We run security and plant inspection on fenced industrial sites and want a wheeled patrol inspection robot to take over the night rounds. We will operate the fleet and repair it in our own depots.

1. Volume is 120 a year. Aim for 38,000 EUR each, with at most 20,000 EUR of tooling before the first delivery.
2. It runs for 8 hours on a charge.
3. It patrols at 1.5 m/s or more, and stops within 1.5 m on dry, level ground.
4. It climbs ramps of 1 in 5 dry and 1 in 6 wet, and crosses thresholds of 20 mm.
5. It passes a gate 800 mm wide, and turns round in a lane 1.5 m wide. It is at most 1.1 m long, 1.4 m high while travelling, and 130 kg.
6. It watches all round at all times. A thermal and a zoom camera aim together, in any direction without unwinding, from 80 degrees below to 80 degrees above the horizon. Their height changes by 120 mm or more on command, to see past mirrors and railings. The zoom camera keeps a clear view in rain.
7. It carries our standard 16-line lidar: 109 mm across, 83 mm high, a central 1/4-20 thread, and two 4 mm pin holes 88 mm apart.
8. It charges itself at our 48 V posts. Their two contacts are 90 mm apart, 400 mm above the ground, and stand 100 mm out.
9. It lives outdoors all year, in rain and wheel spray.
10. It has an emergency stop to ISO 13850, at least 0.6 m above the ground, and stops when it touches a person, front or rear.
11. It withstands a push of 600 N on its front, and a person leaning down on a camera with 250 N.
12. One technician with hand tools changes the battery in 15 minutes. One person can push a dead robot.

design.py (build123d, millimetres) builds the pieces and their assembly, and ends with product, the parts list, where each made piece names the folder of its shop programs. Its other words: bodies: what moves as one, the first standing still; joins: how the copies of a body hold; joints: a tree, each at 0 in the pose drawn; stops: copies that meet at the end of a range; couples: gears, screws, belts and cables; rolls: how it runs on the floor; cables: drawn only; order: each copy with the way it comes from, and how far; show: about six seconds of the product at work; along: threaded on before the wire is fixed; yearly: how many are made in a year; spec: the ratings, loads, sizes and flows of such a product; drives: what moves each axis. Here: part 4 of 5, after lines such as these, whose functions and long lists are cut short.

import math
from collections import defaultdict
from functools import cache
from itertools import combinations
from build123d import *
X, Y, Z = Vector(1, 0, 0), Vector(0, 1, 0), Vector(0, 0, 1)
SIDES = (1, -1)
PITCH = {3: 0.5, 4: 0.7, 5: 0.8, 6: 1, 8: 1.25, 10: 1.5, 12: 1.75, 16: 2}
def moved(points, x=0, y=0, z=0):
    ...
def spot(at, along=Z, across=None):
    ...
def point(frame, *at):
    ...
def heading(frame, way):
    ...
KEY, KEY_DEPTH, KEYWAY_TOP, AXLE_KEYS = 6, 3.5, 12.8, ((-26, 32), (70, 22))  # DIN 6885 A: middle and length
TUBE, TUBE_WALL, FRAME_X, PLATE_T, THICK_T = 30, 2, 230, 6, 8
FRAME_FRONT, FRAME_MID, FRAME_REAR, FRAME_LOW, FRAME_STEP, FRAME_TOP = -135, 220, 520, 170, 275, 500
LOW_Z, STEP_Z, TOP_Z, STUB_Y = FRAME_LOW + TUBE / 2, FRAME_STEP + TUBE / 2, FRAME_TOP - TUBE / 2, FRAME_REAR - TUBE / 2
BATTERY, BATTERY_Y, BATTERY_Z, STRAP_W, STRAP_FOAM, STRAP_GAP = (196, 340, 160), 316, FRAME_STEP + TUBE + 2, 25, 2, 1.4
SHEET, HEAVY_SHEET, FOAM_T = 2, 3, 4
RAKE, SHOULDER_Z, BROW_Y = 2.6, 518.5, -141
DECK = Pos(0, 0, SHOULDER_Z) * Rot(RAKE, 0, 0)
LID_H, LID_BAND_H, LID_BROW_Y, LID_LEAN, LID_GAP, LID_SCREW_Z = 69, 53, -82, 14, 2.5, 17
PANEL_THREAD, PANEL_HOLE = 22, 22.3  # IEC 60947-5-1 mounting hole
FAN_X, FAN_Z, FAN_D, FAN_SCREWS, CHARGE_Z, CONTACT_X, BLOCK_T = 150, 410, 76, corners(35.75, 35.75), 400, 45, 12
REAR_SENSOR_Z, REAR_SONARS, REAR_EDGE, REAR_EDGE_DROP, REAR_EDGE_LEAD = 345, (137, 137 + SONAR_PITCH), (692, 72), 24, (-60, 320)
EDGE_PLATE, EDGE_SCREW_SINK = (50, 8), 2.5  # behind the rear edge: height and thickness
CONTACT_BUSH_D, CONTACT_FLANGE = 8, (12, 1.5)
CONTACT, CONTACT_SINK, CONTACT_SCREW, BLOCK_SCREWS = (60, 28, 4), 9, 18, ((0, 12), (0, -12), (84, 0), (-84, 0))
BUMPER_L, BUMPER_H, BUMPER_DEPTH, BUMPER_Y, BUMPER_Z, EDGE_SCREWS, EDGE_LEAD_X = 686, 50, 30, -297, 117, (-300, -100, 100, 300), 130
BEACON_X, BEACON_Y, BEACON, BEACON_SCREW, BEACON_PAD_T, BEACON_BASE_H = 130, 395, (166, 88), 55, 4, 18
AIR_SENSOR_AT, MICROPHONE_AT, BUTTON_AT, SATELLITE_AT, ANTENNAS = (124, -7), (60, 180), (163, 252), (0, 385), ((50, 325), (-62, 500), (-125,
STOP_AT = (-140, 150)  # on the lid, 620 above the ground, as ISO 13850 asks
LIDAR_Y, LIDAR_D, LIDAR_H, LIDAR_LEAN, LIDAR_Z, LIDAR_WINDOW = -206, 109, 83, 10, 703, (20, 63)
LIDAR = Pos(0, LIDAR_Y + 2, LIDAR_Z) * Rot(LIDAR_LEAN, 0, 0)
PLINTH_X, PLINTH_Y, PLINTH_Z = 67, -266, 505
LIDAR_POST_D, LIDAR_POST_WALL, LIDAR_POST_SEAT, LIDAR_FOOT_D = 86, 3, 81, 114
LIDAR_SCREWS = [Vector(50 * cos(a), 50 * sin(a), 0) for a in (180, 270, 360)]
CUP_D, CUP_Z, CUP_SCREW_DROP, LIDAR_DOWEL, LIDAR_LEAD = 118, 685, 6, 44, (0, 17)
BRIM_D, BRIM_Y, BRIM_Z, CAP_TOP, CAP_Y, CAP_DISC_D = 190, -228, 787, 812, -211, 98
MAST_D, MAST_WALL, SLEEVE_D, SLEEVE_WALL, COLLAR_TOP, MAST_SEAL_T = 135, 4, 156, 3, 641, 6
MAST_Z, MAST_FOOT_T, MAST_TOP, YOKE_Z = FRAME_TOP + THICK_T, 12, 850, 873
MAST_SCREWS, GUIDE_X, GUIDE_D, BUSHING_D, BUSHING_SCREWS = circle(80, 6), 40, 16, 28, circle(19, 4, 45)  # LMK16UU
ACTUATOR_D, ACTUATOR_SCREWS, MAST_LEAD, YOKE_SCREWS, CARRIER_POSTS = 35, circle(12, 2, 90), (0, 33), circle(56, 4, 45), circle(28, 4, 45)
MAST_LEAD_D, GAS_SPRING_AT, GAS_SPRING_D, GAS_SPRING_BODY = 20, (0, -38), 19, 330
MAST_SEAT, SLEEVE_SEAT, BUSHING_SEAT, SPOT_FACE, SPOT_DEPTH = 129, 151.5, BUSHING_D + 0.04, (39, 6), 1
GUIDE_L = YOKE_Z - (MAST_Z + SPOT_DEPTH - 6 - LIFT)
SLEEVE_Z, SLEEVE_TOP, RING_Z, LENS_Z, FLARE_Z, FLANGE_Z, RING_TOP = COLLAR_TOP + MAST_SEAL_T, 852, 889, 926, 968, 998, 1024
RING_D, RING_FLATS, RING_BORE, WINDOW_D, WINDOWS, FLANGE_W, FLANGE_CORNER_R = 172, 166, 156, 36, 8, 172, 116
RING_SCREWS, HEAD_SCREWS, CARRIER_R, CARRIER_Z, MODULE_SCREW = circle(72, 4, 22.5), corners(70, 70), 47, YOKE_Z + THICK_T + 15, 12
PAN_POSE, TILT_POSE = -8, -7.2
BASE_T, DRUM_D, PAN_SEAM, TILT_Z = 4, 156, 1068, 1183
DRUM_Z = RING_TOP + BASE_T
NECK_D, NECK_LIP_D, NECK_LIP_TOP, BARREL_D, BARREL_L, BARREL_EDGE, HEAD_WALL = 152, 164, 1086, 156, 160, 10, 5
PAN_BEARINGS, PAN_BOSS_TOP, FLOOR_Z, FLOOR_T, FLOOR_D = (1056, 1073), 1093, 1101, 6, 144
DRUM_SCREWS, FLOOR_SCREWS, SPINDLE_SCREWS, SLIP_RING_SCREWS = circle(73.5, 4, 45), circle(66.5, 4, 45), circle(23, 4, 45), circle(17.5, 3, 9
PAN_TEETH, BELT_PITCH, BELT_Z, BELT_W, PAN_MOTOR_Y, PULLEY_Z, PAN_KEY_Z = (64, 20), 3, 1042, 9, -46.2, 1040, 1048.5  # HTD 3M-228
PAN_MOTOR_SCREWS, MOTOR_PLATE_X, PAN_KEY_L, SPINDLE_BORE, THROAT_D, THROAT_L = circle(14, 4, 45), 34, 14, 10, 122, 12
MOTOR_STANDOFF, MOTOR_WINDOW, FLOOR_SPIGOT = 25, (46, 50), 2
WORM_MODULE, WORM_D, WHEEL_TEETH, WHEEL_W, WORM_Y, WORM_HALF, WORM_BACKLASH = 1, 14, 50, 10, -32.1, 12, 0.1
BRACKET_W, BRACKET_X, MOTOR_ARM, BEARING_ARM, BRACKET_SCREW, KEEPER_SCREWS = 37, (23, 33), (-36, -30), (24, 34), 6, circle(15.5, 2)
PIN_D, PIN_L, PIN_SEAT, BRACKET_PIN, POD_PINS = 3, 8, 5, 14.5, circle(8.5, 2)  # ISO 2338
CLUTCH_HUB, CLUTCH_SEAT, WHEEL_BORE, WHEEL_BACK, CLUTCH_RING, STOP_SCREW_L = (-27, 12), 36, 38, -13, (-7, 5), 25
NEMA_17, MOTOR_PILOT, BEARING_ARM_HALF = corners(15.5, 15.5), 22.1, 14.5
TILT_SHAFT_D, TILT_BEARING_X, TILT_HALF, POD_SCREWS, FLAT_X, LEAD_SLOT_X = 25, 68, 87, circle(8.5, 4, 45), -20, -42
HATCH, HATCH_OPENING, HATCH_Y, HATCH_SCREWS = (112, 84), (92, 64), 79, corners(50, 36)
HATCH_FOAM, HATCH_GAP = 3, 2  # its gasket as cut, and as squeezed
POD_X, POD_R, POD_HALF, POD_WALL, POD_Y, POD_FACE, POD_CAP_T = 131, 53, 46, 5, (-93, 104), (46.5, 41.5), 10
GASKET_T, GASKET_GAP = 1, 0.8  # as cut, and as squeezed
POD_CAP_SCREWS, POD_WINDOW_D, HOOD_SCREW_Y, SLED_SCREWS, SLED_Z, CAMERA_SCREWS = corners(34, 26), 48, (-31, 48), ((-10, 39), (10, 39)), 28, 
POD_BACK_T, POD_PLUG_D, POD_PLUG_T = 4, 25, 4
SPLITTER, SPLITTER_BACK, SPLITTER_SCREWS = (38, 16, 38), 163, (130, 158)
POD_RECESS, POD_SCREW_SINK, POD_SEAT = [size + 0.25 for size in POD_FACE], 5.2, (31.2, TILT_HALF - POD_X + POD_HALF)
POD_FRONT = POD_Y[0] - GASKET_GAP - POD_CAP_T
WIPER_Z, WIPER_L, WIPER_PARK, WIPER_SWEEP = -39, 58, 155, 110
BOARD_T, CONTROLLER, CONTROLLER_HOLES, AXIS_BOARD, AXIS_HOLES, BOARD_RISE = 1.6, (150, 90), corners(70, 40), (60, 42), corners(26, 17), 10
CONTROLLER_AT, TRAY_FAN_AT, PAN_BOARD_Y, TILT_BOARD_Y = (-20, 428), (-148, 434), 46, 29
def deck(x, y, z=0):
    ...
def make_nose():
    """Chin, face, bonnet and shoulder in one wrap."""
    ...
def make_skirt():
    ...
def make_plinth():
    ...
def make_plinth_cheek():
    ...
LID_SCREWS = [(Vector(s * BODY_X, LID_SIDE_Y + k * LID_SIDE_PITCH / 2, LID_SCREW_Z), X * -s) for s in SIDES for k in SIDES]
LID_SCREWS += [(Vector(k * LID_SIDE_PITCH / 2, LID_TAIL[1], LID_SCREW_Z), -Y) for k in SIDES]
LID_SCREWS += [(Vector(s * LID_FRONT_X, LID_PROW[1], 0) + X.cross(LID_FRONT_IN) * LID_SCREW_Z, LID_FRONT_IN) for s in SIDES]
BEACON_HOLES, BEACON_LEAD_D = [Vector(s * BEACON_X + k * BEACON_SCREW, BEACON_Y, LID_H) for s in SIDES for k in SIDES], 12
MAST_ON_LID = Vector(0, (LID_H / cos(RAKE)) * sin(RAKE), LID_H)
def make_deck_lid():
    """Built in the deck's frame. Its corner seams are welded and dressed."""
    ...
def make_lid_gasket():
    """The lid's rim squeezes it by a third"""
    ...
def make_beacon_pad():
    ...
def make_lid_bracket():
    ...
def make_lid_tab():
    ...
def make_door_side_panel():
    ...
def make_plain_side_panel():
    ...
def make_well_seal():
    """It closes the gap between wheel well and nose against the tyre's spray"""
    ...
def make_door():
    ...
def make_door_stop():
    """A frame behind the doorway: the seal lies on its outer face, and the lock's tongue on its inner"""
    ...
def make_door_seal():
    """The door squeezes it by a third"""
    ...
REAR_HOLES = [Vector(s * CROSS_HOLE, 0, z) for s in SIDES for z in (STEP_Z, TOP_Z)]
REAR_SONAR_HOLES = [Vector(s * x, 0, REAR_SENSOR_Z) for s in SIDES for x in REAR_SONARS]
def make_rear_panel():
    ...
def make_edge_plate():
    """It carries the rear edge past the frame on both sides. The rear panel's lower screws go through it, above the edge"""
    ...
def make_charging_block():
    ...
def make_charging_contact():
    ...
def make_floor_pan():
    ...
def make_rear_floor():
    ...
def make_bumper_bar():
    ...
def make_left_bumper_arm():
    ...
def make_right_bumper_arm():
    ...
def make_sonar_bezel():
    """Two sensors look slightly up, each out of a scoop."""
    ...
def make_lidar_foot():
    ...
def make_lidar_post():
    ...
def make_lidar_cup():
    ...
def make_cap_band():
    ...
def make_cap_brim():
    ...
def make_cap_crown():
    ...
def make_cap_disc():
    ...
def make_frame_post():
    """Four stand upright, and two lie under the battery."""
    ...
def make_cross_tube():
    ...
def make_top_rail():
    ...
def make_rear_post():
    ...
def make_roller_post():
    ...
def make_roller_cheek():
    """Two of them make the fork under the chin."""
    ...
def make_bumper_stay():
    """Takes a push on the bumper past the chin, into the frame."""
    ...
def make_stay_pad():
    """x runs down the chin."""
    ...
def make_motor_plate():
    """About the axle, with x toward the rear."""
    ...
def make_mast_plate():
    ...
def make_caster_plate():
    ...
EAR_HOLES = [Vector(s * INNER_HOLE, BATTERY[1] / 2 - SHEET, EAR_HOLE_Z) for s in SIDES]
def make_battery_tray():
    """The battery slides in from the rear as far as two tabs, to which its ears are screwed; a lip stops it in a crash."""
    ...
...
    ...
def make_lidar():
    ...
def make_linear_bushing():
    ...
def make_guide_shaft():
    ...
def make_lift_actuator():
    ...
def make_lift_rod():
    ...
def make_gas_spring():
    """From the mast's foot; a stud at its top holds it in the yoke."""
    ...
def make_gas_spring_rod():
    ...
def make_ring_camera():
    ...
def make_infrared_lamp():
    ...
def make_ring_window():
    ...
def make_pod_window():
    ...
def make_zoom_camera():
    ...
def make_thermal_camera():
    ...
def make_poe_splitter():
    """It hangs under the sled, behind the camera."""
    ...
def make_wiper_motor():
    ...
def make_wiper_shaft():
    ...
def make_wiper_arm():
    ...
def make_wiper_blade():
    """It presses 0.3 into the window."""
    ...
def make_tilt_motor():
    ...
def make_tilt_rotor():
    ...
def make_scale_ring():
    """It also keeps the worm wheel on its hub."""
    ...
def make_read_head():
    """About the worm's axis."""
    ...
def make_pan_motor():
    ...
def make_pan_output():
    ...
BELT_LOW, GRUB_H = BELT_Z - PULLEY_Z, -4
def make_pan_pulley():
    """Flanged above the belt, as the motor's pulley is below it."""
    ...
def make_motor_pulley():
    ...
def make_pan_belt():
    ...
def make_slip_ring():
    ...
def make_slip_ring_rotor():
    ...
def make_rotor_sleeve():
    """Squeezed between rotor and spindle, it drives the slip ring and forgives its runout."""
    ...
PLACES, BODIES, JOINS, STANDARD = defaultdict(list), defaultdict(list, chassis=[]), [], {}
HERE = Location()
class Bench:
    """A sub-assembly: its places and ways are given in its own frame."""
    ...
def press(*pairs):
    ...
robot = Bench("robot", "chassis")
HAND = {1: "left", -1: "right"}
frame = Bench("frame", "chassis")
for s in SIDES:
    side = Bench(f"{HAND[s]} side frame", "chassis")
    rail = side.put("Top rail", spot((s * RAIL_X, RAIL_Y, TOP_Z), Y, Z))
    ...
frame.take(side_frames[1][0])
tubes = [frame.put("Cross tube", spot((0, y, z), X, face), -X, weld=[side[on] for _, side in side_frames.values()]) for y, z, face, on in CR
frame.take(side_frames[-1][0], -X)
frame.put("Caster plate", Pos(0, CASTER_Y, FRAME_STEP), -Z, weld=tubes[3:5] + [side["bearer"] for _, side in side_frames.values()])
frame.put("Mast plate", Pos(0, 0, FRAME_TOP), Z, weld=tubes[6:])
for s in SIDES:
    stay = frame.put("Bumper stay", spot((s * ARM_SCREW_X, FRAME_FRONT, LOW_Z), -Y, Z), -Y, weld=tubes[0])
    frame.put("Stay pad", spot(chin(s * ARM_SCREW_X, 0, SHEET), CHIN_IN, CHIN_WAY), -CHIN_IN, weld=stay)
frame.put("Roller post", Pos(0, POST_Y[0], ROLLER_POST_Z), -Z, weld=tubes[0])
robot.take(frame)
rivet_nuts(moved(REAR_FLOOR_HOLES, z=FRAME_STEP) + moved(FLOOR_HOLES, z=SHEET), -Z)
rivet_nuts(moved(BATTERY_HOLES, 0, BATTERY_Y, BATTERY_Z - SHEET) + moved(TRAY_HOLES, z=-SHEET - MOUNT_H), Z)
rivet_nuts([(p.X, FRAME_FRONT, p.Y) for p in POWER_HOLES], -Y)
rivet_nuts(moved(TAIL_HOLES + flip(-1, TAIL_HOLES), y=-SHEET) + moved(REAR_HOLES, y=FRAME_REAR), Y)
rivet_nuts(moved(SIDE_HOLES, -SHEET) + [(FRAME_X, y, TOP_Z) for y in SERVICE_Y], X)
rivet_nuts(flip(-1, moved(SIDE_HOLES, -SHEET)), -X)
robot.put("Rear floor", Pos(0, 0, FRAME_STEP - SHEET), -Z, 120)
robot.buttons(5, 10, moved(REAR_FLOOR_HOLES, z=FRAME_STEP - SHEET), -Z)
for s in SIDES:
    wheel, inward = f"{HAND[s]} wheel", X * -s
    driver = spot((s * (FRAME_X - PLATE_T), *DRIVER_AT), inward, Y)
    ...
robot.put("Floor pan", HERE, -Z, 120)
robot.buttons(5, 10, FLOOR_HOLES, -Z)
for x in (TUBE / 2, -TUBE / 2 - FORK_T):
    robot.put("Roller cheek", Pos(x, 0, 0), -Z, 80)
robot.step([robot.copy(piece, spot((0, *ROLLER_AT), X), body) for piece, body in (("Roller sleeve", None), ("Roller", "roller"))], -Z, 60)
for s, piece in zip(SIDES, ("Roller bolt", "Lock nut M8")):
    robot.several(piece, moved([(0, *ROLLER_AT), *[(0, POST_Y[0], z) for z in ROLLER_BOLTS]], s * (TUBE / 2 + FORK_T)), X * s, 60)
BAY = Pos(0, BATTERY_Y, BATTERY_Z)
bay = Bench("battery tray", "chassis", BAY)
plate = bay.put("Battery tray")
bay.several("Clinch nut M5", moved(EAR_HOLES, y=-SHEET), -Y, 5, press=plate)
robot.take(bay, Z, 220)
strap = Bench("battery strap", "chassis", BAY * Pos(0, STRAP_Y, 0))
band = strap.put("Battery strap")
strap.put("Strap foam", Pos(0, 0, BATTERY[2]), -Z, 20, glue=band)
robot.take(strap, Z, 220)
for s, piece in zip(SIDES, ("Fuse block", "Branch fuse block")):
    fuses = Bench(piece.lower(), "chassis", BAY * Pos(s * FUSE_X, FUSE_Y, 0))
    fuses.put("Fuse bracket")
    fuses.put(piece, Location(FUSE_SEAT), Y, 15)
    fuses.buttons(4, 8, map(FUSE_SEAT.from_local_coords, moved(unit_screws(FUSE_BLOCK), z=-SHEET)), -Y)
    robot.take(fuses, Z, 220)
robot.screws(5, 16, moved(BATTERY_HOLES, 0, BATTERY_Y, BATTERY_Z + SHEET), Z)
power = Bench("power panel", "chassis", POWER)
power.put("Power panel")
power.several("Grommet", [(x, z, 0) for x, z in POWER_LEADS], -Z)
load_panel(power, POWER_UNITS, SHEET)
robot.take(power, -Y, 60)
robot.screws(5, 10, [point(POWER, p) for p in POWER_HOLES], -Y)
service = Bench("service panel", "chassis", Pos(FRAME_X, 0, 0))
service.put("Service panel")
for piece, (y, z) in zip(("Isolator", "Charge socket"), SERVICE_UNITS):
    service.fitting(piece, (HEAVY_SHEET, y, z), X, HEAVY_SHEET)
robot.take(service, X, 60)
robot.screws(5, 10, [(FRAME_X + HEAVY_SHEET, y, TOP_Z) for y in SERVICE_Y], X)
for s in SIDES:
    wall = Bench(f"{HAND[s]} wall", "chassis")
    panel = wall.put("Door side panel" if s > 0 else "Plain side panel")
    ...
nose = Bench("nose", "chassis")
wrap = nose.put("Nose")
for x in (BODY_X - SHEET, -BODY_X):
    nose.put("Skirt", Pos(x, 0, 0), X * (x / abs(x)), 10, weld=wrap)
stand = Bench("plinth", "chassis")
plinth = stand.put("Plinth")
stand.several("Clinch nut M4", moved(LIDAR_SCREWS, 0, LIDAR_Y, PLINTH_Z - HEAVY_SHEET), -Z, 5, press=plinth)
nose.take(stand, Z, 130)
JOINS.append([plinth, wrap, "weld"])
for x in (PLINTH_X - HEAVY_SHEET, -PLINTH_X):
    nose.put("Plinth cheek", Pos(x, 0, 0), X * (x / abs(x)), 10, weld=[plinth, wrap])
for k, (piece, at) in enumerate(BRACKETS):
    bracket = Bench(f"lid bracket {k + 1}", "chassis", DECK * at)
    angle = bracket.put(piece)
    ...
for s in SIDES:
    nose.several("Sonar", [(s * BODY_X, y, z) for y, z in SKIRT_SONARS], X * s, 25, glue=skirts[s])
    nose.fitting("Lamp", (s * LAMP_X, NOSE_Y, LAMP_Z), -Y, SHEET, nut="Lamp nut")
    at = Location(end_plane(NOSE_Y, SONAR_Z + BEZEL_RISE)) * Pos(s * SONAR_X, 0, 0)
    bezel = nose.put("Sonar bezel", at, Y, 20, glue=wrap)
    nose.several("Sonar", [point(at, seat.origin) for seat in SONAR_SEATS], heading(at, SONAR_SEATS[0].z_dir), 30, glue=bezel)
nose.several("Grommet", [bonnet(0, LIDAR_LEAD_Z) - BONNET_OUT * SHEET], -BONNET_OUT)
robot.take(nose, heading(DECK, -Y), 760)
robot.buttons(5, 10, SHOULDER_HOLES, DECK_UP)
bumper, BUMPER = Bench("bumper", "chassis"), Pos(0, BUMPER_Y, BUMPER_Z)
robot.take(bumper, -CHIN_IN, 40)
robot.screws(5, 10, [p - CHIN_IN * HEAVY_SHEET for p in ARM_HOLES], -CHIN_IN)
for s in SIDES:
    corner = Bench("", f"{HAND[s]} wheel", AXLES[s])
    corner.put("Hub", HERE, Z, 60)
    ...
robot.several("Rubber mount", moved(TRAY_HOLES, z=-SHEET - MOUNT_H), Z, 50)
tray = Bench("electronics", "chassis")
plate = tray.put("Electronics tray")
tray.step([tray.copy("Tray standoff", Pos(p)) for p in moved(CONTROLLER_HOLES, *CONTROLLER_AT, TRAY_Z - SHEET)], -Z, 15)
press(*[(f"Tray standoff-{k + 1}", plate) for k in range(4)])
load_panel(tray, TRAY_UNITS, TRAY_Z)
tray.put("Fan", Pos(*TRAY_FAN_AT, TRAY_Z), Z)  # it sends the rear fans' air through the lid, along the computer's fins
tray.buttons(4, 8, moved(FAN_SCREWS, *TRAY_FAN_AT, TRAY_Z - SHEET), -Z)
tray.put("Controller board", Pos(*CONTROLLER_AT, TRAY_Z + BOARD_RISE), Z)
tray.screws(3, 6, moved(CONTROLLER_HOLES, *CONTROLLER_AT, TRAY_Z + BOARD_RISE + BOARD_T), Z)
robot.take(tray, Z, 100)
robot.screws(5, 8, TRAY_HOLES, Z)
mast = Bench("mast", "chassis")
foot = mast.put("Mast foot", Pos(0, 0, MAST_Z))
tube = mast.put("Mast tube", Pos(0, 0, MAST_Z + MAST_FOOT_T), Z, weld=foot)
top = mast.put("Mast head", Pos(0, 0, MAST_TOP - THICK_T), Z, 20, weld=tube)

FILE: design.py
for plate, bush, z, way, length in ((top, "Mast bush", MAST_TOP, Z, 12), (foot, "Foot bush", MAST_Z, -Z, 16)):
    mast.several(bush, [(*MAST_LEAD, z)], way, snap=plate)
    seat = Z * z - way * SPOT_DEPTH
    mast.step([mast.copy("Linear bushing", spot(g + seat, way, X)) for g in GUIDES], way, 40)
    mast.screws(4, length, [p + seat + way * 6 for p in BUSHING_HOLES], way)
mast.step([mast.copy("Lift actuator", Pos(0, 0, MAST_Z + MAST_FOOT_T)), mast.copy("Lift rod", Pos(0, 0, MAST_Z + MAST_FOOT_T), "lift")], Z, 345)
mast.screws(5, 20, moved(ACTUATOR_SCREWS, z=MAST_Z), -Z)
mast.step([mast.copy(piece, Pos(*GAS_SPRING_AT, MAST_Z + MAST_FOOT_T), body) for piece, body in (("Gas spring rod", None), ("Gas spring", "lift"))], Z, 345)
mast.several("Guide shaft", moved(GUIDES, z=YOKE_Z - GUIDE_L), Z, 510, "lift")
yoke = mast.put("Lift yoke", Pos(0, 0, YOKE_Z), Z, body="lift")
mast.several("Lock nut M8", [(*GAS_SPRING_AT, YOKE_Z + THICK_T)], Z, body="lift")
mast.several("Mast bush", [(*MAST_LEAD, YOKE_Z + THICK_T)], Z, body="lift", snap=yoke)
mast.screws(8, 20, moved([*GUIDES, (0, 0, 0)], z=YOKE_Z + THICK_T), Z, body="lift")
mast.several("Stop washer", moved(GUIDES, z=YOKE_Z - GUIDE_L), -Z, body="lift")
mast.screws(8, 16, moved(GUIDES, z=YOKE_Z - GUIDE_L - 2), -Z, body="lift")
robot.take(mast, Z, 240)
robot.screws(8, 20, moved(MAST_SCREWS, z=MAST_Z + MAST_FOOT_T), Z)

robot.put("Lid gasket", DECK, Z, 400, glue=wrap)
lid = Bench("lid", "chassis", DECK)
cover = lid.put("Deck lid")
collar = lid.put("Mast collar", Pos(MAST_ON_LID) * Rot(-RAKE, 0, 0), Z, 20, weld=cover)
lid.put("Mast seal", DECK.inverse() * Pos(0, 0, COLLAR_TOP), Z, 20, glue=collar)
lid.fitting("Air sensor", (*AIR_SENSOR_AT, LID_H), Z, SHEET, ("Air sensor cap", None))
for piece, at in (("Microphone", MICROPHONE_AT), ("Power button", BUTTON_AT), ("Stop button", STOP_AT), ("Satellite antenna", SATELLITE_AT), *[("Antenna", at) for at in ANTENNAS]):
    lid.fitting(piece, (*at, LID_H), Z, SHEET)
for s, colour in zip(SIDES, ("Red", "Blue")):
    lid.put("Beacon pad", Pos(s * BEACON_X, BEACON_Y, LID_H), Z, 20)
    lid.step([lid.copy(f"{colour} beacon {half}", Pos(s * BEACON_X, BEACON_Y, LID_H + 0.85 * BEACON_PAD_T)) for half in ("base", "lens")], Z, 20)
lid.buttons(4, 12, moved(BEACON_HOLES, z=-SHEET), -Z)
robot.take(lid, Z, 400)
for at, way in LID_SCREWS:
    robot.buttons(4, 8, [deck(*at)], heading(DECK, -way))

sleeve = Bench("sleeve", "lift")
foot = sleeve.put("Ring foot", Pos(0, 0, RING_Z))
sleeve.put("Mast sleeve", Pos(0, 0, SLEEVE_Z), -Z, 20, weld=foot)
robot.take(sleeve, Z, 260)
robot.screws(5, 16, moved(YOKE_SCREWS, z=RING_Z), Z, body="lift")
ring_bench = Bench("camera ring", "lift", Pos(0, 0, RING_Z))
camera_ring = ring_bench.put("Camera ring")
for way in LENS_WAYS:
    ring_bench.several("Ring window", [way * (RING_FLATS / 2 - 2) + Z * LENS_H], way, 5, glue=camera_ring)
robot.take(ring_bench, Z, 20)
robot.screws(4, 16, moved(RING_SCREWS, z=RING_Z + 8), Z, body="lift")
robot.several("Carrier standoff", moved(CARRIER_POSTS, z=YOKE_Z + THICK_T), Z, 160, "lift")
carrier = Bench("ring cameras", "lift", Pos(0, 0, CARRIER_Z))
carrier.put("Camera carrier")
for k, way in enumerate(LENS_WAYS):
    carrier.put("Infrared lamp" if k % 2 else "Ring camera", spot(way * CARRIER_R + Z * MODULE_H, way, Z.cross(way)), way, 10)
    carrier.buttons(3, 8, [way * (CARRIER_R + 5) + Z * (MODULE_H + s * MODULE_SCREW) for s in SIDES], way)
robot.take(carrier, Z, 140)
robot.screws(4, 8, moved(CARRIER_POSTS, z=CARRIER_Z + HEAVY_SHEET), Z, body="lift")

# The head is built and tested as a unit; its pods go on once it is bolted down
HEAD = Pos(0, 0, TILT_Z) * Rot(0, 0, PAN_POSE)
WORM = HEAD * Pos(0, WORM_Y, 0)
worm_drive = Bench("worm drive", "head", WORM)
bracket = worm_drive.put("Worm bracket")
inner, outer = worm_drive.bearing("608", Pos(0, 0, WORM_BEARING_Z), Z, 10, "worm", "head")
worm_drive.put("Bearing keeper", Pos(0, 0, BEARING_ARM[1]), Z, 10)
worm_drive.screws(4, 12, moved(KEEPER_SCREWS, z=BEARING_ARM[1] + HEAVY_SHEET), Z)
worm_drive.put("Worm", HERE, -Z, 125, "worm")
press((outer, bracket))
worm_drive.put("Lock nut M8", Pos(0, 0, BEARING_ARM[1]), Z, 15, "worm")
worm_drive.step([worm_drive.copy("Tilt motor", Pos(0, 0, MOTOR_ARM[0])), worm_drive.copy("Tilt rotor", Pos(0, 0, MOTOR_ARM[0]), "worm")], -Z, 60)
worm_drive.screws(3, 10, moved(NEMA_17, z=MOTOR_ARM[1]), Z)
worm_drive.screws(3, 4, [(0, 6, WORM_GRUB_Z)], Y, "Set screw", "worm")
worm_drive.put("Read head", HERE, Y, 20)
worm_drive.screws(3, 16, moved(READ_HEAD_HOLES, BRACKET_X[1] - BRACKET_X[0]), X)
worm_drive.several("Small dowel", moved(BRACKET_PINS, z=NECK_SEAT + PIN_SEAT), -Z, 10, press=bracket)

FLOOR_LOW = FLOOR_Z - TILT_Z
neck = Bench("neck floor", "head", HEAD)
neck.put("Neck floor", Pos(0, 0, FLOOR_LOW))
spindle = neck.put("Pan spindle", Pos(0, 0, FLOOR_LOW), -Z, 10)
neck.buttons(4, 12, moved(SPINDLE_SCREWS, z=NECK_SEAT), Z)
neck.several("Board standoff", moved(TILT_BOARD_HOLES, z=NECK_SEAT), Z, 10)
neck.put("Axis board", Pos(0, TILT_BOARD_Y, NECK_SEAT + BOARD_RISE), Z, 10)
neck.screws(3, 6, moved(TILT_BOARD_HOLES, z=NECK_SEAT + BOARD_RISE + BOARD_T), Z)
neck.take(worm_drive, Z, 20)
neck.screws(5, 16, moved(BRACKET_HOLES, 0, WORM_Y, FLOOR_LOW), -Z)

head = Bench("head", "head", HEAD)
housing = head.put("Head housing")
head.buttons(3, 5, BARREL_HOLES, -Y)
tilt_rings = [head.bearing("6805", spot((s * TILT_BEARING_X, 0, 0), X * s), X * s, 20, "pods", "head") for s in SIDES]
head.take(neck, -Z, 170)
head.screws(4, 10, moved(FLOOR_SCREWS, z=FLOOR_LOW), -Z)
TILTED = Rot(TILT_POSE, 0, 0)
SHAFT = TILTED * spot((0, 0, 0), X, Y)
clutch = Bench("clutch", "pods", HEAD * SHAFT)
hub = clutch.put("Clutch hub")
waves = clutch.put("Tolerance ring", HERE, Z, 25, press=hub)
clutch.put("Worm wheel", HERE, Z, 30, press=waves)
clutch.put("Scale ring", HERE, Z, 10, glue=hub)
head.take(clutch, Y, 110)
spine = Bench("tilt shaft", "pods", HEAD * SHAFT)
shaft = spine.put("Tilt shaft")
for s in SIDES:
    spine.several("Small dowel", moved(POD_PINS, z=s * (TILT_HALF - PIN_SEAT)), Z * s, 10, press=shaft)
head.take(spine, X, 180)
press(*[(outer, housing) for _, outer in tilt_rings])
head.screws(6, STOP_SCREW_L, [point(SHAFT, TILT_SHAFT_D / 2 - 1 + STOP_SCREW_L, 0, FLAT_X)], heading(SHAFT, X), "Set screw", "pods")
head.put("Hatch gasket", spot((0, HATCH_Y, 0), Y, X), Y, 10)
head.put("Head hatch", spot((0, HATCH_Y + HATCH_GAP, 0), Y, X), Y, 10)
head.buttons(3, 10, moved(HATCH_HOLES, y=HATCH_GAP + SHEET), Y)

PODS = {s: HEAD * TILTED * spot((s * POD_X, 0, 0), -Y, X) for s in SIDES}
POD_NOSE = Pos(0, 0, GASKET_GAP - POD_Y[0])
WIPER = PODS[-1] * POD_NOSE * Pos(0, WIPER_Z, 0)
pod_steps = []
for s in SIDES:
    head.several("Tilt seal", [(s * (BARREL_L / 2 - 4), 0, 0)], X * s, press=housing)
    pod = Bench("", "pods", PODS[s])
    pod.several("Tilt spacer", [(s * (TILT_BEARING_X + 7 - POD_X), 0, 0)], X * s)
    pod.several("Pod O-ring", [(s * (POD_SEAT[1] / 2 - POD_HALF), 0, 0)], X * s)
    tube = pod.put("Pod tube", Rot(0, 0, 90 - 90 * s), X * s, 20)
    pod.step([pod.copy("Screw M3x10", spot((s * (p.X + POD_WALL), p.Y, p.Z), X * s)) for p in POD_HUB], X * s, 105)
    pod.several("Pod plug", [(s * (POD_HALF - POD_PLUG_T), 0, 0)], X * s, 10, glue=tube)
    eye = Bench(f"{HAND[s]} eye", "pods", PODS[s] * POD_NOSE)
    front = eye.put("Pod front")
    sled = Bench(f"{HAND[s]} sled", "pods", PODS[s] * POD_NOSE)
    sled.put("Camera sled")
    sled.put("Thermal camera" if s > 0 else "Zoom camera", HERE, -Y, 10)
    sled.put("PoE splitter", HERE, -Y, 10)
    sled.screws(3, 6, [(0, SLED_Z + SHEET, -back) for back in CAMERA_SCREWS + SPLITTER_SCREWS], Y)
    if s < 0:
        eye.step([eye.copy("Wiper motor", Pos(0, WIPER_Z, 0)), eye.copy("Wiper shaft", Pos(0, WIPER_Z, 0) * Rot(0, 0, WIPER_PARK), "wiper")], -Z, 25)
    eye.take(sled, -Z, 20)
    eye.screws(3, 8, moved(SLED_SCREWS, z=-SHEET), -Z)
    pod.put("Pod gasket", Pos(0, 0, -POD_Y[0]), Z, 10)
    pod.take(eye, Z, 175)
    pod.screws(3, 12, moved(POD_CAP_SCREWS, z=-POD_FRONT - POD_SCREW_SINK), Z)
    pod.put("Thermal face" if s > 0 else "Camera face", Pos(0, 0, -POD_FRONT - 2), Z, 15, glue=front)
    pod.put("Thermal window" if s > 0 else "Camera window", Pos(0, 0, -POD_FRONT - 2), Z, 10, glue=front)
    if s < 0:
        arm, _ = pod.step([pod.copy(piece, POD_NOSE * Pos(0, WIPER_Z, 0) * Rot(0, 0, WIPER_PARK), "wiper") for piece in ("Wiper arm", "Wiper blade")], Z, 10)
        press((arm, "Wiper shaft-1"))  # the arm's own set screw bears on the shaft's flat
    pod.put("Pod gasket", Pos(0, 0, -POD_Y[1] - GASKET_T), -Z, 10)
    pod.put("Pod back", Pos(0, 0, -POD_Y[1] - GASKET_GAP - POD_BACK_T), -Z, 10)
    pod.screws(3, 12, moved(POD_CAP_SCREWS, z=-POD_Y[1] - GASKET_GAP - POD_BACK_T), -Z)
    pod.put("Left hood" if s > 0 else "Right hood", HERE, Y, 100)
    pod.buttons(3, 6, [(s * (POD_HALF + SHEET), 0, -y) for y in HOOD_SCREW_Y], X * s)
    pod_steps += pod.steps

drum = Bench("pan base", "lift")
base = drum.put("Pan base", Pos(0, 0, DRUM_Z))
rings = [drum.bearing("6005", Pos(0, 0, PAN_BEARINGS[0]), -Z, 45, "head", "lift")]
drum.put("Pan spacer", Pos(0, 0, PAN_BEARINGS[0] + 12), Z, 30, "head")
rings += [drum.bearing("6005", Pos(0, 0, PAN_BEARINGS[1]), Z, 45, "head", "lift")]
drum.several("Motor standoff", moved(STANDOFF_HOLES, z=DRUM_Z), -Z, 35)
drum.put("Pan seal", Pos(0, 0, PAN_BOSS_TOP - 7), Z, 10, press=base)
press(*[(outer, base) for _, outer in rings])
head.take(drum, -Z, 80)
head.put(f"Key 6x{PAN_KEY_L}", Pos(12.5 - KEY_DEPTH, 0, PAN_KEY_Z - TILT_Z), X, 10, press=spindle)
head.put("Pan pulley", Pos(0, 0, PULLEY_Z - TILT_Z), -Z, 40)
head.several("Spindle nut", [(0, 0, PULLEY_Z - TILT_Z)], -Z)
sleeve = head.put("Rotor sleeve", Pos(0, 0, DRUM_Z + 2 - TILT_Z), -Z, 20, press=spindle)
under = Bench("", "lift")
under.put("Pan belt", Pos(0, 0, BELT_Z), -Z, 30)
MOTOR_PLATE_Z = PAN_BEARINGS[0] - MOTOR_STANDOFF - SHEET
PAN_MOTOR = Pos(0, PAN_MOTOR_Y, MOTOR_PLATE_Z)
pan_drive = Bench("pan drive", "lift", PAN_MOTOR)
pan_drive.put("Pan motor plate")
pan_drive.step([pan_drive.copy("Pan motor"), pan_drive.copy("Pan output", HERE, "pan pinion")], -Z, 35)
pan_drive.screws(3, 8, moved(PAN_MOTOR_SCREWS, z=SHEET), Z)
pan_drive.put("Motor pulley", Pos(0, 0, PULLEY_Z - MOTOR_PLATE_Z), Z, 30, "pan pinion")
pan_drive.screws(3, 4, [(0, 7.5, PULLEY_Z - MOTOR_PLATE_Z + GRUB_H)], Y, "Set screw", "pan pinion")
under.take(pan_drive, -Z, 40)  # the drum is still open, so the belt is in sight while it is tensioned
under.screws(4, 8, moved(MOTOR_PLATE_SCREWS, z=MOTOR_PLATE_Z), -Z)
under.put("Head plate", Pos(0, 0, RING_TOP), -Z, 80)
under.screws(4, 12, moved(DRUM_SCREWS, z=RING_TOP), -Z)
under.step([under.copy("Slip ring", Pos(0, 0, RING_TOP)), under.copy("Slip ring rotor", Pos(0, 0, RING_TOP), "head")], -Z, 25)
press(("Slip ring rotor-1", sleeve))
under.screws(3, 6, moved(SLIP_RING_SCREWS, z=RING_TOP - 2.5), -Z)
under.several("Board standoff", moved(PAN_BOARD_HOLES, z=RING_TOP), -Z, 10)
under.put("Axis board", spot((0, PAN_BOARD_Y, RING_TOP - BOARD_RISE), -Z, X), -Z, 10)
under.screws(3, 6, moved(PAN_BOARD_HOLES, z=RING_TOP - BOARD_RISE - BOARD_T), -Z)
head.steps += under.steps
robot.take(head, Z, 90)
for p in HEAD_SCREWS:
    robot.step([robot.copy("Screw M6x16", Pos(p + Z * DRUM_Z), "lift")], path=[[0, 0, 20], list(p)])
robot.steps += pod_steps

post = Bench("lidar post", "chassis", Pos(0, LIDAR_Y, PLINTH_Z))
foot = post.put("Lidar foot")
post.put("Lidar post", Pos(0, 0, HEAVY_SHEET), Z, 10, weld=foot)
robot.take(post, Z, 20)
robot.screws(4, 10, moved(LIDAR_SCREWS, 0, LIDAR_Y, PLINTH_Z + HEAVY_SHEET), Z)
scanner = Bench("lidar", "chassis", LIDAR)
cup = scanner.put("Lidar cup", LIDAR.inverse() * Pos(0, LIDAR_Y, CUP_Z))
scanner.several("Dowel", [(s * LIDAR_DOWEL, 0, -5) for s in SIDES], Z, 30, press=cup)
lidar = scanner.put("Lidar", HERE, Z, 30)
scanner.several("Lidar screw", [(0, 0, -10)], -Z, 35)
shade = Bench("lidar cap", "chassis")
brim = shade.put("Cap brim", Pos(0, BRIM_Y, BRIM_Z))
band = shade.put("Cap band", LIDAR * Pos(0, 0, LIDAR_WINDOW[1]), -Z, 10, weld=brim)
crown = shade.put("Cap crown", Pos(0, CAP_Y, BRIM_Z + HEAVY_SHEET), Z, 10, weld=brim)
shade.put("Cap disc", Pos(0, CAP_Y, CAP_TOP - SHEET), Z, 10, glue=crown)
scanner.take(shade, Z, 30)
JOINS.append([band, lidar, "glue"])
robot.take(scanner, Z, 20)
for s in SIDES:
    robot.buttons(4, 10, [(s * LIDAR_POST_D / 2, LIDAR_Y, CUP_Z - CUP_SCREW_DROP)], X * s)

# The battery goes in last, and the rear panel closes behind it
robot.put("Battery", BAY, Y, 420)
robot.screws(5, 10, moved(EAR_HOLES, 0, BATTERY_Y + SHEET, BATTERY_Z), Y)
rear = Bench("rear wall", "chassis", Pos(0, FRAME_REAR, 0))
panel = rear.put("Rear panel")
for s in SIDES:
    rear.put("Fan", spot((s * FAN_X, 0, FAN_Z), -Y, X), -Y)
    rear.put("Fan filter", spot((s * FAN_X, SHEET, FAN_Z), Y, X), Y)
    rear.buttons(4, 20, [(s * FAN_X + p.X, SHEET + 8, FAN_Z + p.Y) for p in FAN_SCREWS], Y)
    rear.put("Fan filter", spot((s * FAN_X, -25, FAN_Z), -Y, X), -Y)
    rear.buttons(4, 20, [(s * FAN_X + p.X, -33, FAN_Z + p.Y) for p in FAN_SCREWS], -Y)
rear.several("Sonar", moved(REAR_SONAR_HOLES, y=SHEET), Y, 25, glue=panel)
rear.fitting("Dock sensor", (0, SHEET, REAR_SENSOR_Z), Y, SHEET)
rear.several("Small grommet", [(REAR_EDGE_LEAD[0], SHEET, REAR_EDGE_LEAD[1])], Y)
rear.put("Charging block", spot((0, SHEET, CHARGE_Z), Y, X), Y)
rear.buttons(4, 12, [(x, 0, CHARGE_Z + z) for x, z in BLOCK_SCREWS], -Y)
for s in SIDES:
    studs = [(s * CONTACT_X + k * CONTACT_SCREW, SHEET, CHARGE_Z) for k in SIDES]
    rear.several("Contact bush", studs, -Y)
    rear.put("Charging contact", spot((s * CONTACT_X, SHEET + BLOCK_T, CHARGE_Z), Y, X), Y)
    rear.several("Contact screw", moved(studs, y=BLOCK_T + CONTACT[2]), Y, 30)
    rear.several("Spring washer", moved(studs, y=-CONTACT_FLANGE[1]), -Y, 15)
    rear.several("Contact nut", moved(studs, y=-CONTACT_FLANGE[1] - 0.5), -Y, 15)
robot.take(rear, Y, 60)
robot.buttons(5, 10, moved(REAR_HOLES[1::2], y=FRAME_REAR + SHEET), Y)
rear_edge = Bench("rear edge", "chassis", Pos(0, FRAME_REAR + SHEET, STEP_Z))
rear_edge.put("Edge plate")
rear_edge.put("Rear edge", Pos(0, EDGE_PLATE[1], -REAR_EDGE_DROP) * Rot(0, 0, 180), Y)
rear_edge.buttons(4, 12, [(x, EDGE_SCREW_SINK, -REAR_EDGE_DROP) for x in EDGE_SCREWS], -Y)
robot.take(rear_edge, Y)
robot.buttons(5, 20, moved(REAR_HOLES[::2], y=FRAME_REAR + SHEET + EDGE_PLATE[1]), Y)


def copies(name, piece):
    return [at * piece for at in PLACES[name]]


if __name__ == "__main__":
    assembly = Compound(children=[
        *copies("Top rail", make_top_rail()),  # Top rail
        *copies("Frame post", make_frame_post()),  # Frame post
        *copies("Rear post", make_rear_post()),  # Rear post
        *copies("Motor plate", make_motor_plate()),  # Motor plate
        *copies("Cross tube", make_cross_tube()),  # Cross tube
        PLACES["Caster plate"][0] * make_caster_plate(),  # Caster plate-1
        PLACES["Mast plate"][0] * make_mast_plate(),  # Mast plate-1
        *copies("Bumper stay", make_bumper_stay()),  # Bumper stay
        *copies("Stay pad", make_stay_pad()),  # Stay pad
        PLACES["Roller post"][0] * make_roller_post(),  # Roller post-1
        *copies("Rivet nut", make_rivet_nut()),  # Rivet nut
        PLACES["Rear floor"][0] * make_rear_floor(),  # Rear floor-1
        *copies("Button screw M5x10", make_button_screw(5, 10)),  # Button screw M5x10
        *copies("Servo driver", make_servo_driver()),  # Servo driver
        *copies("Screw M4x8", make_screw(4, 8)),  # Screw M4x8
        *copies("Axle", make_axle()),  # Axle
        *copies("Inner ring 6205", make_bearing_ring("6205", inner=True)),  # Inner ring 6205
        *copies("Outer ring 6205", make_bearing_ring("6205", inner=False)),  # Outer ring 6205
        *copies("Axle housing", make_axle_housing()),  # Axle housing
        *copies("Bearing cap", make_bearing_cap()),  # Bearing cap
        *copies("Axle seal", make_axle_seal()),  # Axle seal
        *copies("Screw M4x16", make_screw(4, 16)),  # Screw M4x16
        *copies("Key 6x32", make_key(32)),  # Key 6x32
        *copies("Key 6x22", make_key(22)),  # Key 6x22
        *copies("Reducer", make_reducer()),  # Reducer
        *copies("Drive motor", make_drive_motor()),  # Drive motor
        *copies("Reducer output", make_reducer_output()),  # Reducer output
        *copies("Brake lever", make_brake_lever()),  # Brake lever

        *copies("Screw M6x25", make_screw(6, 25)),  # Screw M6x25
        *copies("Swivel housing", make_swivel_housing()),  # Swivel housing
        *copies("Inner ring 6004", make_bearing_ring("6004", inner=True)),  # Inner ring 6004
        *copies("Outer ring 6004", make_bearing_ring("6004", inner=False)),  # Outer ring 6004
        *copies("Swivel spacer", make_swivel_spacer()),  # Swivel spacer
        *copies("Screw M6x16", make_screw(6, 16)),  # Screw M6x16
        *copies("Fork crown", make_fork_crown()),  # Fork crown
        *copies("Kingpin", make_kingpin()),  # Kingpin
        *copies("Fork leg", make_fork_leg()),  # Fork leg
        *copies("Caster sleeve", make_caster_sleeve()),  # Caster sleeve
        *copies("Caster rim", make_caster_rim()),  # Caster rim
        *copies("Caster tyre", make_caster_tyre()),  # Caster tyre
        *copies("Caster bolt", make_caster_bolt()),  # Caster bolt
        *copies("Lock nut M12", make_lock_nut_m12()),  # Lock nut M12
        *copies("Lock nut M16", make_lock_nut_m16()),  # Lock nut M16
        PLACES["Floor pan"][0] * make_floor_pan(),  # Floor pan-1
        *copies("Roller cheek", make_roller_cheek()),  # Roller cheek
        PLACES["Roller sleeve"][0] * make_roller_sleeve(),  # Roller sleeve-1
        PLACES["Roller"][0] * make_roller(),  # Roller-1
        *copies("Roller bolt", make_roller_bolt()),  # Roller bolt
        *copies("Lock nut M8", make_lock_nut_m8()),  # Lock nut M8
        PLACES["Battery tray"][0] * make_battery_tray(),  # Battery tray-1
        PLACES["Battery"][0] * make_battery(),  # Battery-1
        PLACES["Battery strap"][0] * make_battery_strap(),  # Battery strap-1
        PLACES["Strap foam"][0] * make_strap_foam(),  # Strap foam-1
        *copies("Fuse bracket", make_fuse_bracket()),  # Fuse bracket
        PLACES["Fuse block"][0] * make_fuse_block(),  # Fuse block-1
        PLACES["Branch fuse block"][0] * make_fuse_block(),  # Branch fuse block-1
        *copies("Screw M5x16", make_screw(5, 16)),  # Screw M5x16
        PLACES["Power panel"][0] * make_power_panel(),  # Power panel-1
        *copies("Grommet", make_grommet()),  # Grommet
        PLACES["Converter 24V"][0] * make_unit("Converter 24V"),  # Converter 24V-1
        *copies("Button screw M4x8", make_button_screw(4, 8)),  # Button screw M4x8
        PLACES["Converter 12V"][0] * make_unit("Converter 12V"),  # Converter 12V-1
        PLACES["Contactor"][0] * make_unit("Contactor"),  # Contactor-1
        PLACES["Safety relay"][0] * make_unit("Safety relay"),  # Safety relay-1
        PLACES["Regeneration clamp"][0] * make_unit("Regeneration clamp"),  # Regeneration clamp-1
        PLACES["Charge relay"][0] * make_unit("Charge relay"),  # Charge relay-1
        *copies("Screw M5x10", make_screw(5, 10)),  # Screw M5x10
        PLACES["Service panel"][0] * make_service_panel(),  # Service panel-1
        PLACES["Isolator"][0] * make_isolator(),  # Isolator-1
        *copies("Panel nut", make_panel_nut()),  # Panel nut
        PLACES["Charge socket"][0] * make_charge_socket(),  # Charge socket-1
        PLACES["Door side panel"][0] * make_door_side_panel(),  # Door side panel-1
        *copies("Clinch nut M5", make_clinch_nut(5)),  # Clinch nut M5
        PLACES["Door stop"][0] * make_door_stop(),  # Door stop-1
        PLACES["Door seal"][0] * make_door_seal(),  # Door seal-1
        PLACES["Door"][0] * make_door(),  # Door-1
        PLACES["Hinge pin"][0] * make_hinge_pin(),  # Hinge pin-1
        PLACES["Hinge barrel"][0] * make_hinge_barrel(),  # Hinge barrel-1
        PLACES["Lock body"][0] * make_lock_body(),  # Lock body-1
        PLACES["Lock barrel"][0] * make_lock_barrel(),  # Lock barrel-1
        PLACES["Lock tongue"][0] * make_lock_tongue(),  # Lock tongue-1
        *copies("Sonar", make_sonar()),  # Sonar
        *copies("Small grommet", make_small_grommet()),  # Small grommet
        *copies("Well seal", make_well_seal()),  # Well seal
        *copies("Speaker", make_speaker()),  # Speaker
        PLACES["Plain side panel"][0] * make_plain_side_panel(),  # Plain side panel-1
        PLACES["Rear panel"][0] * make_rear_panel(),  # Rear panel-1
        PLACES["Edge plate"][0] * make_edge_plate(),  # Edge plate-1
        PLACES["Rear edge"][0] * make_rear_edge(),  # Rear edge-1
        *copies("Button screw M5x20", make_button_screw(5, 20)),  # Button screw M5x20
        PLACES["Dock sensor"][0] * make_dock_sensor(),  # Dock sensor-1
        *copies("Fan", make_fan()),  # Fan
        *copies("Fan filter", make_fan_filter()),  # Fan filter
        *copies("Button screw M4x20", make_button_screw(4, 20)),  # Button screw M4x20
        PLACES["Stop button"][0] * make_stop_button(),  # Stop button-1
        PLACES["Charging block"][0] * make_charging_block(),  # Charging block-1
        *copies("Button screw M4x12", make_button_screw(4, 12)),  # Button screw M4x12
        *copies("Charging contact", make_charging_contact()),  # Charging contact
        *copies("Contact screw", make_contact_screw()),  # Contact screw
        *copies("Contact bush", make_contact_bush()),  # Contact bush
        *copies("Spring washer", make_spring_washer()),  # Spring washer
        *copies("Contact nut", make_contact_nut()),  # Contact nut
        PLACES["Nose"][0] * make_nose(),  # Nose-1
        *copies("Skirt", make_skirt()),  # Skirt
        PLACES["Plinth"][0] * make_plinth(),  # Plinth-1
        *copies("Clinch nut M4", make_clinch_nut(4)),  # Clinch nut M4
        *copies("Plinth cheek", make_plinth_cheek()),  # Plinth cheek
        *copies("Lid bracket", make_lid_bracket()),  # Lid bracket
        *copies("Lid tab", make_lid_tab()),  # Lid tab
        *copies("Lamp", make_lamp()),  # Lamp
        *copies("Lamp nut", make_lamp_nut()),  # Lamp nut
        *copies("Sonar bezel", make_sonar_bezel()),  # Sonar bezel
        PLACES["Bumper bar"][0] * make_bumper_bar(),  # Bumper bar-1
        PLACES["Left bumper arm"][0] * make_left_bumper_arm(),  # Left bumper arm-1
        PLACES["Right bumper arm"][0] * make_right_bumper_arm(),  # Right bumper arm-1
        PLACES["Bumper bush"][0] * make_bumper_bush(),  # Bumper bush-1
        PLACES["Safety edge"][0] * make_safety_edge(),  # Safety edge-1
        *copies("Edge cap", make_edge_cap()),  # Edge cap
        *copies("Bumper plug", make_bumper_plug()),  # Bumper plug
        *copies("Hub", make_hub()),  # Hub
        *copies("Axle washer", make_axle_washer()),  # Axle washer
        *copies("Rim", make_rim()),  # Rim
        *copies("Tyre", make_tyre()),  # Tyre
        *copies("Hub cap", make_hub_cap()),  # Hub cap
        *copies("Screw M10x25", make_screw(10, 25)),  # Screw M10x25
        *copies("Rubber mount", make_rubber_mount()),  # Rubber mount
        PLACES["Electronics tray"][0] * make_electronics_tray(),  # Electronics tray-1
        *copies("Tray standoff", make_tray_standoff()),  # Tray standoff
        PLACES["Edge computer"][0] * make_unit("Edge computer"),  # Edge computer-1
        PLACES["Router"][0] * make_unit("Router"),  # Router-1
        PLACES["Ethernet switch"][0] * make_unit("Ethernet switch"),  # Ethernet switch-1
        PLACES["Amplifier"][0] * make_unit("Amplifier"),  # Amplifier-1
        PLACES["Inertial unit"][0] * make_unit("Inertial unit"),  # Inertial unit-1
        PLACES["Controller board"][0] * make_controller_board(),  # Controller board-1
        *copies("Screw M3x6", make_screw(3, 6)),  # Screw M3x6
        *copies("Screw M5x8", make_screw(5, 8)),  # Screw M5x8
        PLACES["Mast foot"][0] * make_mast_foot(),  # Mast foot-1
        PLACES["Mast tube"][0] * make_mast_tube(),  # Mast tube-1
        PLACES["Mast head"][0] * make_mast_head(),  # Mast head-1
        *copies("Mast bush", make_mast_bush()),  # Mast bush
        *copies("Linear bushing", make_linear_bushing()),  # Linear bushing
        *copies("Screw M4x12", make_screw(4, 12)),  # Screw M4x12
        PLACES["Foot bush"][0] * make_foot_bush(),  # Foot bush-1
        PLACES["Lift actuator"][0] * make_lift_actuator(),  # Lift actuator-1
        PLACES["Lift rod"][0] * make_lift_rod(),  # Lift rod-1
        *copies("Screw M5x20", make_screw(5, 20)),  # Screw M5x20
        *copies("Guide shaft", make_guide_shaft()),  # Guide shaft
        PLACES["Lift yoke"][0] * make_lift_yoke(),  # Lift yoke-1
        PLACES["Gas spring rod"][0] * make_gas_spring_rod(),  # Gas spring rod-1
        PLACES["Gas spring"][0] * make_gas_spring(),  # Gas spring-1
        *copies("Screw M8x20", make_screw(8, 20)),  # Screw M8x20
        *copies("Stop washer", make_stop_washer()),  # Stop washer
        *copies("Screw M8x16", make_screw(8, 16)),  # Screw M8x16
        PLACES["Lid gasket"][0] * make_lid_gasket(),  # Lid gasket-1
        PLACES["Deck lid"][0] * make_deck_lid(),  # Deck lid-1
        PLACES["Mast collar"][0] * make_mast_collar(),  # Mast collar-1
        PLACES["Mast seal"][0] * make_mast_seal(),  # Mast seal-1
        PLACES["Air sensor"][0] * make_air_sensor(),  # Air sensor-1
        PLACES["Air sensor cap"][0] * make_air_sensor_cap(),  # Air sensor cap-1
        PLACES["Microphone"][0] * make_microphone(),  # Microphone-1
        PLACES["Power button"][0] * make_power_button(),  # Power button-1
        PLACES["Satellite antenna"][0] * make_satellite_antenna(),  # Satellite antenna-1
        *copies("Antenna", make_antenna()),  # Antenna
        *copies("Beacon pad", make_beacon_pad()),  # Beacon pad
        PLACES["Red beacon base"][0] * make_beacon_base(),  # Red beacon base-1
        PLACES["Red beacon lens"][0] * make_beacon_lens(),  # Red beacon lens-1
        PLACES["Blue beacon base"][0] * make_beacon_base(),  # Blue beacon base-1
        PLACES["Blue beacon lens"][0] * make_beacon_lens(),  # Blue beacon lens-1
        PLACES["Ring foot"][0] * make_ring_foot(),  # Ring foot-1
        PLACES["Mast sleeve"][0] * make_mast_sleeve(),  # Mast sleeve-1
        PLACES["Camera ring"][0] * make_camera_ring(),  # Camera ring-1
        *copies("Ring window", make_ring_window()),  # Ring window
        *copies("Carrier standoff", make_carrier_standoff()),  # Carrier standoff
        PLACES["Camera carrier"][0] * make_camera_carrier(),  # Camera carrier-1
        *copies("Infrared lamp", make_infrared_lamp()),  # Infrared lamp
        *copies("Button screw M3x8", make_button_screw(3, 8)),  # Button screw M3x8
        *copies("Ring camera", make_ring_camera()),  # Ring camera
        PLACES["Worm bracket"][0] * make_worm_bracket(),  # Worm bracket-1
        PLACES["Inner ring 608"][0] * make_bearing_ring("608", inner=True),  # Inner ring 608-1
        PLACES["Outer ring 608"][0] * make_bearing_ring("608", inner=False),  # Outer ring 608-1
        PLACES["Bearing keeper"][0] * make_bearing_keeper(),  # Bearing keeper-1
        PLACES["Worm"][0] * make_worm(),  # Worm-1
        PLACES["Tilt motor"][0] * make_tilt_motor(),  # Tilt motor-1
        PLACES["Tilt rotor"][0] * make_tilt_rotor(),  # Tilt rotor-1
        *copies("Screw M3x10", make_screw(3, 10)),  # Screw M3x10
        *copies("Set screw M3x4", make_set_screw(3, 4)),  # Set screw M3x4
        PLACES["Read head"][0] * make_read_head(),  # Read head-1
        *copies("Screw M3x16", make_screw(3, 16)),  # Screw M3x16
        *copies("Small dowel", make_small_dowel()),  # Small dowel
        PLACES["Neck floor"][0] * make_neck_floor(),  # Neck floor-1
        PLACES["Pan spindle"][0] * make_pan_spindle(),  # Pan spindle-1
        *copies("Board standoff", make_board_standoff()),  # Board standoff
        *copies("Axis board", make_axis_board()),  # Axis board
        PLACES["Head housing"][0] * make_head_housing(),  # Head housing-1
        *copies("Button screw M3x5", make_button_screw(3, 5)),  # Button screw M3x5
        *copies("Inner ring 6805", make_bearing_ring("6805", inner=True)),  # Inner ring 6805
        *copies("Outer ring 6805", make_bearing_ring("6805", inner=False)),  # Outer ring 6805
        PLACES["Worm wheel"][0] * make_worm_wheel(),  # Worm wheel-1
        PLACES["Clutch hub"][0] * make_clutch_hub(),  # Clutch hub-1
        PLACES["Tolerance ring"][0] * make_tolerance_ring(),  # Tolerance ring-1
        PLACES["Scale ring"][0] * make_scale_ring(),  # Scale ring-1
        PLACES["Tilt shaft"][0] * make_tilt_shaft(),  # Tilt shaft-1
        PLACES["Set screw M6x25"][0] * make_set_screw(6, STOP_SCREW_L),  # Set screw M6x25-1
        PLACES["Hatch gasket"][0] * make_hatch_gasket(),  # Hatch gasket-1
        PLACES["Head hatch"][0] * make_head_hatch(),  # Head hatch-1
        *copies("Button screw M3x10", make_button_screw(3, 10)),  # Button screw M3x10
        *copies("Tilt seal", make_tilt_seal()),  # Tilt seal
        *copies("Tilt spacer", make_tilt_spacer()),  # Tilt spacer
        *copies("Pod O-ring", make_pod_o_ring()),  # Pod O-ring
        *copies("Pod tube", make_pod_tube()),  # Pod tube
        *copies("Pod plug", make_pod_plug()),  # Pod plug
        *copies("Pod front", make_pod_front()),  # Pod front
        *copies("Camera sled", make_camera_sled()),  # Camera sled
        *copies("PoE splitter", make_poe_splitter()),  # PoE splitter
        PLACES["Thermal camera"][0] * make_thermal_camera(),  # Thermal camera-1
        *copies("Screw M3x8", make_screw(3, 8)),  # Screw M3x8
        *copies("Pod gasket", make_pod_gasket()),  # Pod gasket
        *copies("Screw M3x12", make_screw(3, 12)),  # Screw M3x12
        PLACES["Thermal face"][0] * make_thermal_face(),  # Thermal face-1
        PLACES["Thermal window"][0] * make_pod_window(),  # Thermal window-1
        *copies("Pod back", make_pod_back()),  # Pod back
        PLACES["Left hood"][0] * make_left_hood(),  # Left hood-1
        *copies("Button screw M3x6", make_button_screw(3, 6)),  # Button screw M3x6
        PLACES["Zoom camera"][0] * make_zoom_camera(),  # Zoom camera-1
        PLACES["Wiper motor"][0] * make_wiper_motor(),  # Wiper motor-1
        PLACES["Wiper shaft"][0] * make_wiper_shaft(),  # Wiper shaft-1
        PLACES["Camera face"][0] * make_camera_face(),  # Camera face-1
        PLACES["Camera window"][0] * make_pod_window(),  # Camera window-1
        PLACES["Wiper arm"][0] * make_wiper_arm(),  # Wiper arm-1
        PLACES["Wiper blade"][0] * make_wiper_blade(),  # Wiper blade-1
        PLACES["Right hood"][0] * make_right_hood(),  # Right hood-1
        PLACES["Pan base"][0] * make_pan_base(),  # Pan base-1
        *copies("Inner ring 6005", make_bearing_ring("6005", inner=True)),  # Inner ring 6005
        *copies("Outer ring 6005", make_bearing_ring("6005", inner=False)),  # Outer ring 6005
        PLACES["Pan spacer"][0] * make_pan_spacer(),  # Pan spacer-1
        *copies("Motor standoff", make_motor_standoff()),  # Motor standoff
        PLACES["Pan seal"][0] * make_pan_seal(),  # Pan seal-1
        PLACES["Key 6x14"][0] * make_key(14),  # Key 6x14-1
        PLACES["Pan pulley"][0] * make_pan_pulley(),  # Pan pulley-1
        PLACES["Spindle nut"][0] * make_spindle_nut(),  # Spindle nut-1
        PLACES["Rotor sleeve"][0] * make_rotor_sleeve(),  # Rotor sleeve-1
        PLACES["Pan belt"][0] * make_pan_belt(),  # Pan belt-1
        PLACES["Head plate"][0] * make_head_plate(),  # Head plate-1
        PLACES["Slip ring"][0] * make_slip_ring(),  # Slip ring-1
        PLACES["Slip ring rotor"][0] * make_slip_ring_rotor(),  # Slip ring rotor-1
        PLACES["Pan motor plate"][0] * make_pan_motor_plate(),  # Pan motor plate-1

        PLACES["Pan motor"][0] * make_pan_motor(),  # Pan motor-1
        PLACES["Pan output"][0] * make_pan_output(),  # Pan output-1
        PLACES["Motor pulley"][0] * make_motor_pulley(),  # Motor pulley-1
        PLACES["Lidar foot"][0] * make_lidar_foot(),  # Lidar foot-1
        PLACES["Lidar post"][0] * make_lidar_post(),  # Lidar post-1
        *copies("Screw M4x10", make_screw(4, 10)),  # Screw M4x10
        PLACES["Lidar cup"][0] * make_lidar_cup(),  # Lidar cup-1
        *copies("Dowel", make_dowel()),  # Dowel
        PLACES["Lidar"][0] * make_lidar(),  # Lidar-1
        PLACES["Lidar screw"][0] * make_lidar_screw(),  # Lidar screw-1
        PLACES["Cap brim"][0] * make_cap_brim(),  # Cap brim-1
        PLACES["Cap band"][0] * make_cap_band(),  # Cap band-1
        PLACES["Cap crown"][0] * make_cap_crown(),  # Cap crown-1
        PLACES["Cap disc"][0] * make_cap_disc(),  # Cap disc-1
        *copies("Button screw M4x10", make_button_screw(4, 10)),  # Button screw M4x10
    ])

WHITE, BLACK, DARK = "#f2f2f0 paint", "#17181a plastic", "#2b2d30 paint"
ALU, ALU_SHEET, STEEL = "aluminium 6061-T6", "aluminium 5052-H32", "mild steel S235"
# Made pieces by material and finish
MADE = {
    (ALU_SHEET, WHITE): ["Nose", "Skirt", "Plinth", "Plinth cheek", "Deck lid", "Lid bracket", "Lid tab", "Door side panel", "Plain side panel", "Door", "Door stop", "Rear panel",
                         "Left bumper arm", "Right bumper arm", "Lidar foot", "Cap brim", "Head plate", "Head hatch", "Pod back", "Left hood", "Right hood"],
    (ALU, WHITE): ["Bumper bar", "Edge plate", "Lidar post", "Lidar cup", "Cap band", "Cap crown", "Mast tube", "Mast foot", "Mast head", "Mast collar", "Mast sleeve", "Ring foot", "Camera ring", "Pan base", "Pod front"],
    ("aluminium 6063-T6", WHITE): ["Pod tube"],
    ("aluminium A356", WHITE): ["Head housing"],
    ("PA12", WHITE): ["Sonar bezel"],
    (ALU_SHEET, "aluminium"): ["Electronics tray", "Service panel", "Camera carrier", "Camera sled", "Rear floor", "Floor pan", "Power panel"],
    (ALU, "aluminium"): ["Axle housing", "Bearing cap", "Swivel housing", "Lift yoke", "Neck floor", "Worm bracket"],
    (STEEL, DARK): ["Frame post", "Cross tube", "Top rail", "Rear post", "Motor plate", "Mast plate", "Caster plate", "Bumper stay", "Stay pad", "Roller post"],
    (STEEL, "zinc steel"): ["Battery tray", "Battery strap", "Fuse bracket", "Roller cheek", "Pan motor plate", "Bearing keeper"],
    (STEEL, "#b9a24a zinc steel"): ["Fork crown", "Fork leg"],
    ("structural steel S355", "#b9a24a zinc steel"): ["Kingpin"],
    ("alloy steel 42CrMo4", "zinc steel"): ["Axle"],
    ("steel C45", "#1c1c1e paint"): ["Hub"],
    ("steel C45", "steel"): ["Worm"],
    ("stainless steel 303", "stainless steel"): ["Pan spindle", "Pan spacer", "Swivel spacer", "Tilt shaft", "Tilt spacer", "Clutch hub"],
    ("phosphor bronze", "bronze"): ["Worm wheel"],
    ("copper", "nickel"): ["Charging contact"],
    ("acetal (POM)", BLACK): ["Charging block"],
    ("acrylic", BLACK): ["Cap disc", "Camera face", "Thermal face"],
    ("rubber EPDM", "black rubber"): ["Beacon pad", "Pod gasket", "Pod plug"],
    ("foam", "black rubber"): ["Hatch gasket", "Lid gasket", "Well seal", "Door seal", "Mast seal"],
    ("FR4", "green"): ["Controller board", "Axis board"],
}


def tapped(size, points, along, depth, pitch=None, male=False):
    return [{"male": male, "d": size, "pitch": pitch or PITCH[size], "from": list(Vector(p)), "to": list(Vector(p) + along * depth)} for p in points]


def threaded(size, start, end, pitch=None, male=True):
    return tapped(size, [(0, 0, start)], Z, end - start, pitch, male)


def bought(name, finish, grams, threads=(), material=None):
    return {"bought": name, "finish": finish, "grams": grams, **({"threads": list(threads)} if threads else {}), **({"material": material} if material else {})}


def on_neck(name, finish, grams, length=13):
    return bought(name, finish, grams, threaded(PANEL_THREAD, 0, -length, 1.5))


GEARMOTOR = "servo gearmotor 48 V 400 W 3000 rpm with 24 V spring brake of 1.1 Nm, hand release, encoder and right-angle planetary reducer 30:1"
WHEEL, CASTER = "10 inch alloy wheel with 3.50-10 tyre and hub cap", "pneumatic wheel 2.80/2.50-4 with two sealed ball bearings"
ACTUATOR = "tubular linear actuator 24 V 40 W 500 N, stroke 150, self-locking, with encoder and limit switches, rod tapped M8"
TILT_MOTOR, PAN_MOTOR_NAME = "stepper motor NEMA 17 24 V 1 A 0.28 Nm", "stepper motor NEMA 17 24 V 1 A with planetary gearbox 5.18:1 and multi-turn absolute encoder"
WIPER_MOTOR, SLIP_RING = "sealed DC gear motor 12 mm 24 V 1.5 W 30 rpm with absolute angle sensor on its output", "capsule slip ring 22 mm, 12 ways 2 A, with Ethernet"
HINGE, WIPER_ARM = "aluminium piano hinge 80 mm with stainless pin", "wiper arm 58 mm with rubber blade"
ROLLER, GAS_SPRING, FRONT_EDGE = "polyurethane wheel 50 x 25 with ball bearings, bore 8, for 100 kg", "gas spring 8/19, stroke 300, 80 N, with M8 studs", "safety edge switch 692 mm on its rail, with end caps"
UNIT_NAMES = {"Edge computer": ("passively cooled edge computer 24 V 60 W", 3000), "Router": ("5G and satellite router 12 V 8 W", 300), "Ethernet switch": ("Ethernet switch 12 V 4 W, 8 ports, with booster for 48 V power over Ethernet", 280),
              "Amplifier": ("audio amplifier 12 V 20 W", 120), "Inertial unit": ("inertial unit with compass 12 V 1 W", 70), "Converter 24V": ("DC converter 48 V to 24 V 10 A", 750),
              "Converter 12V": ("DC converter 48 V to 12 V 8 A", 420), "Contactor": ("DC contactor 48 V 80 A, coil 24 V", 380), "Safety relay": ("configurable safety relay 24 V with inputs for a stop button and two edges, safe outputs of 2 A and a 6 A contact", 260),
              "Regeneration clamp": ("regeneration clamp 60 V 20 A with its resistor", 350), "Charge relay": ("voltage-sensing charging relay 48 V 30 A, coil 24 V", 90)}
BOUGHT = {
    "Reducer": bought(GEARMOTOR, "aluminium", 3300), "Drive motor": bought(GEARMOTOR, BLACK, 1700), "Reducer output": bought(GEARMOTOR, "steel", 300),
    "Brake lever": bought(GEARMOTOR, "zinc steel", 45), "Roller": bought(ROLLER, "black rubber", 90), "Roller sleeve": bought(ROLLER, "steel", 15),
    "Servo driver": bought("servo driver 48 V 15 A, 35 A peak, with CAN, safe torque off and direction inhibit inputs", DARK, 400),
    "Rim": {**bought(WHEEL, "aluminium", 1700, material=ALU), "inside": "black paint"}, "Tyre": bought(WHEEL, "black rubber", 2800, material="rubber"), "Hub cap": bought(WHEEL, "chrome", 40),
    "Caster sleeve": bought(CASTER, "steel", 90), "Caster rim": bought(CASTER, "#b9a24a zinc steel", 610), "Caster tyre": bought(CASTER, "black rubber", 750, material="rubber"),
    "Caster bolt": {"bought": "ISO4017 M12x120"}, "Lock nut M12": {"bought": "ISO7040 M12"}, "Lock nut M16": {"bought": "ISO7040 M16"}, "Lock nut M8": {"bought": "ISO7040 M8"},
    "Axle washer": {"bought": "ISO7089 M16"}, "Roller bolt": {"bought": "ISO4017 M8x55"}, "Small dowel": {"bought": "ISO2338 3x8"}, "Pod O-ring": {"bought": "ORING 25x2.5"},
    "Spring washer": {"bought": "DIN137 M4"}, "Contact bush": bought("flanged brass bush 4.3 x 8 x 12", "brass", 5, material="brass C360"),
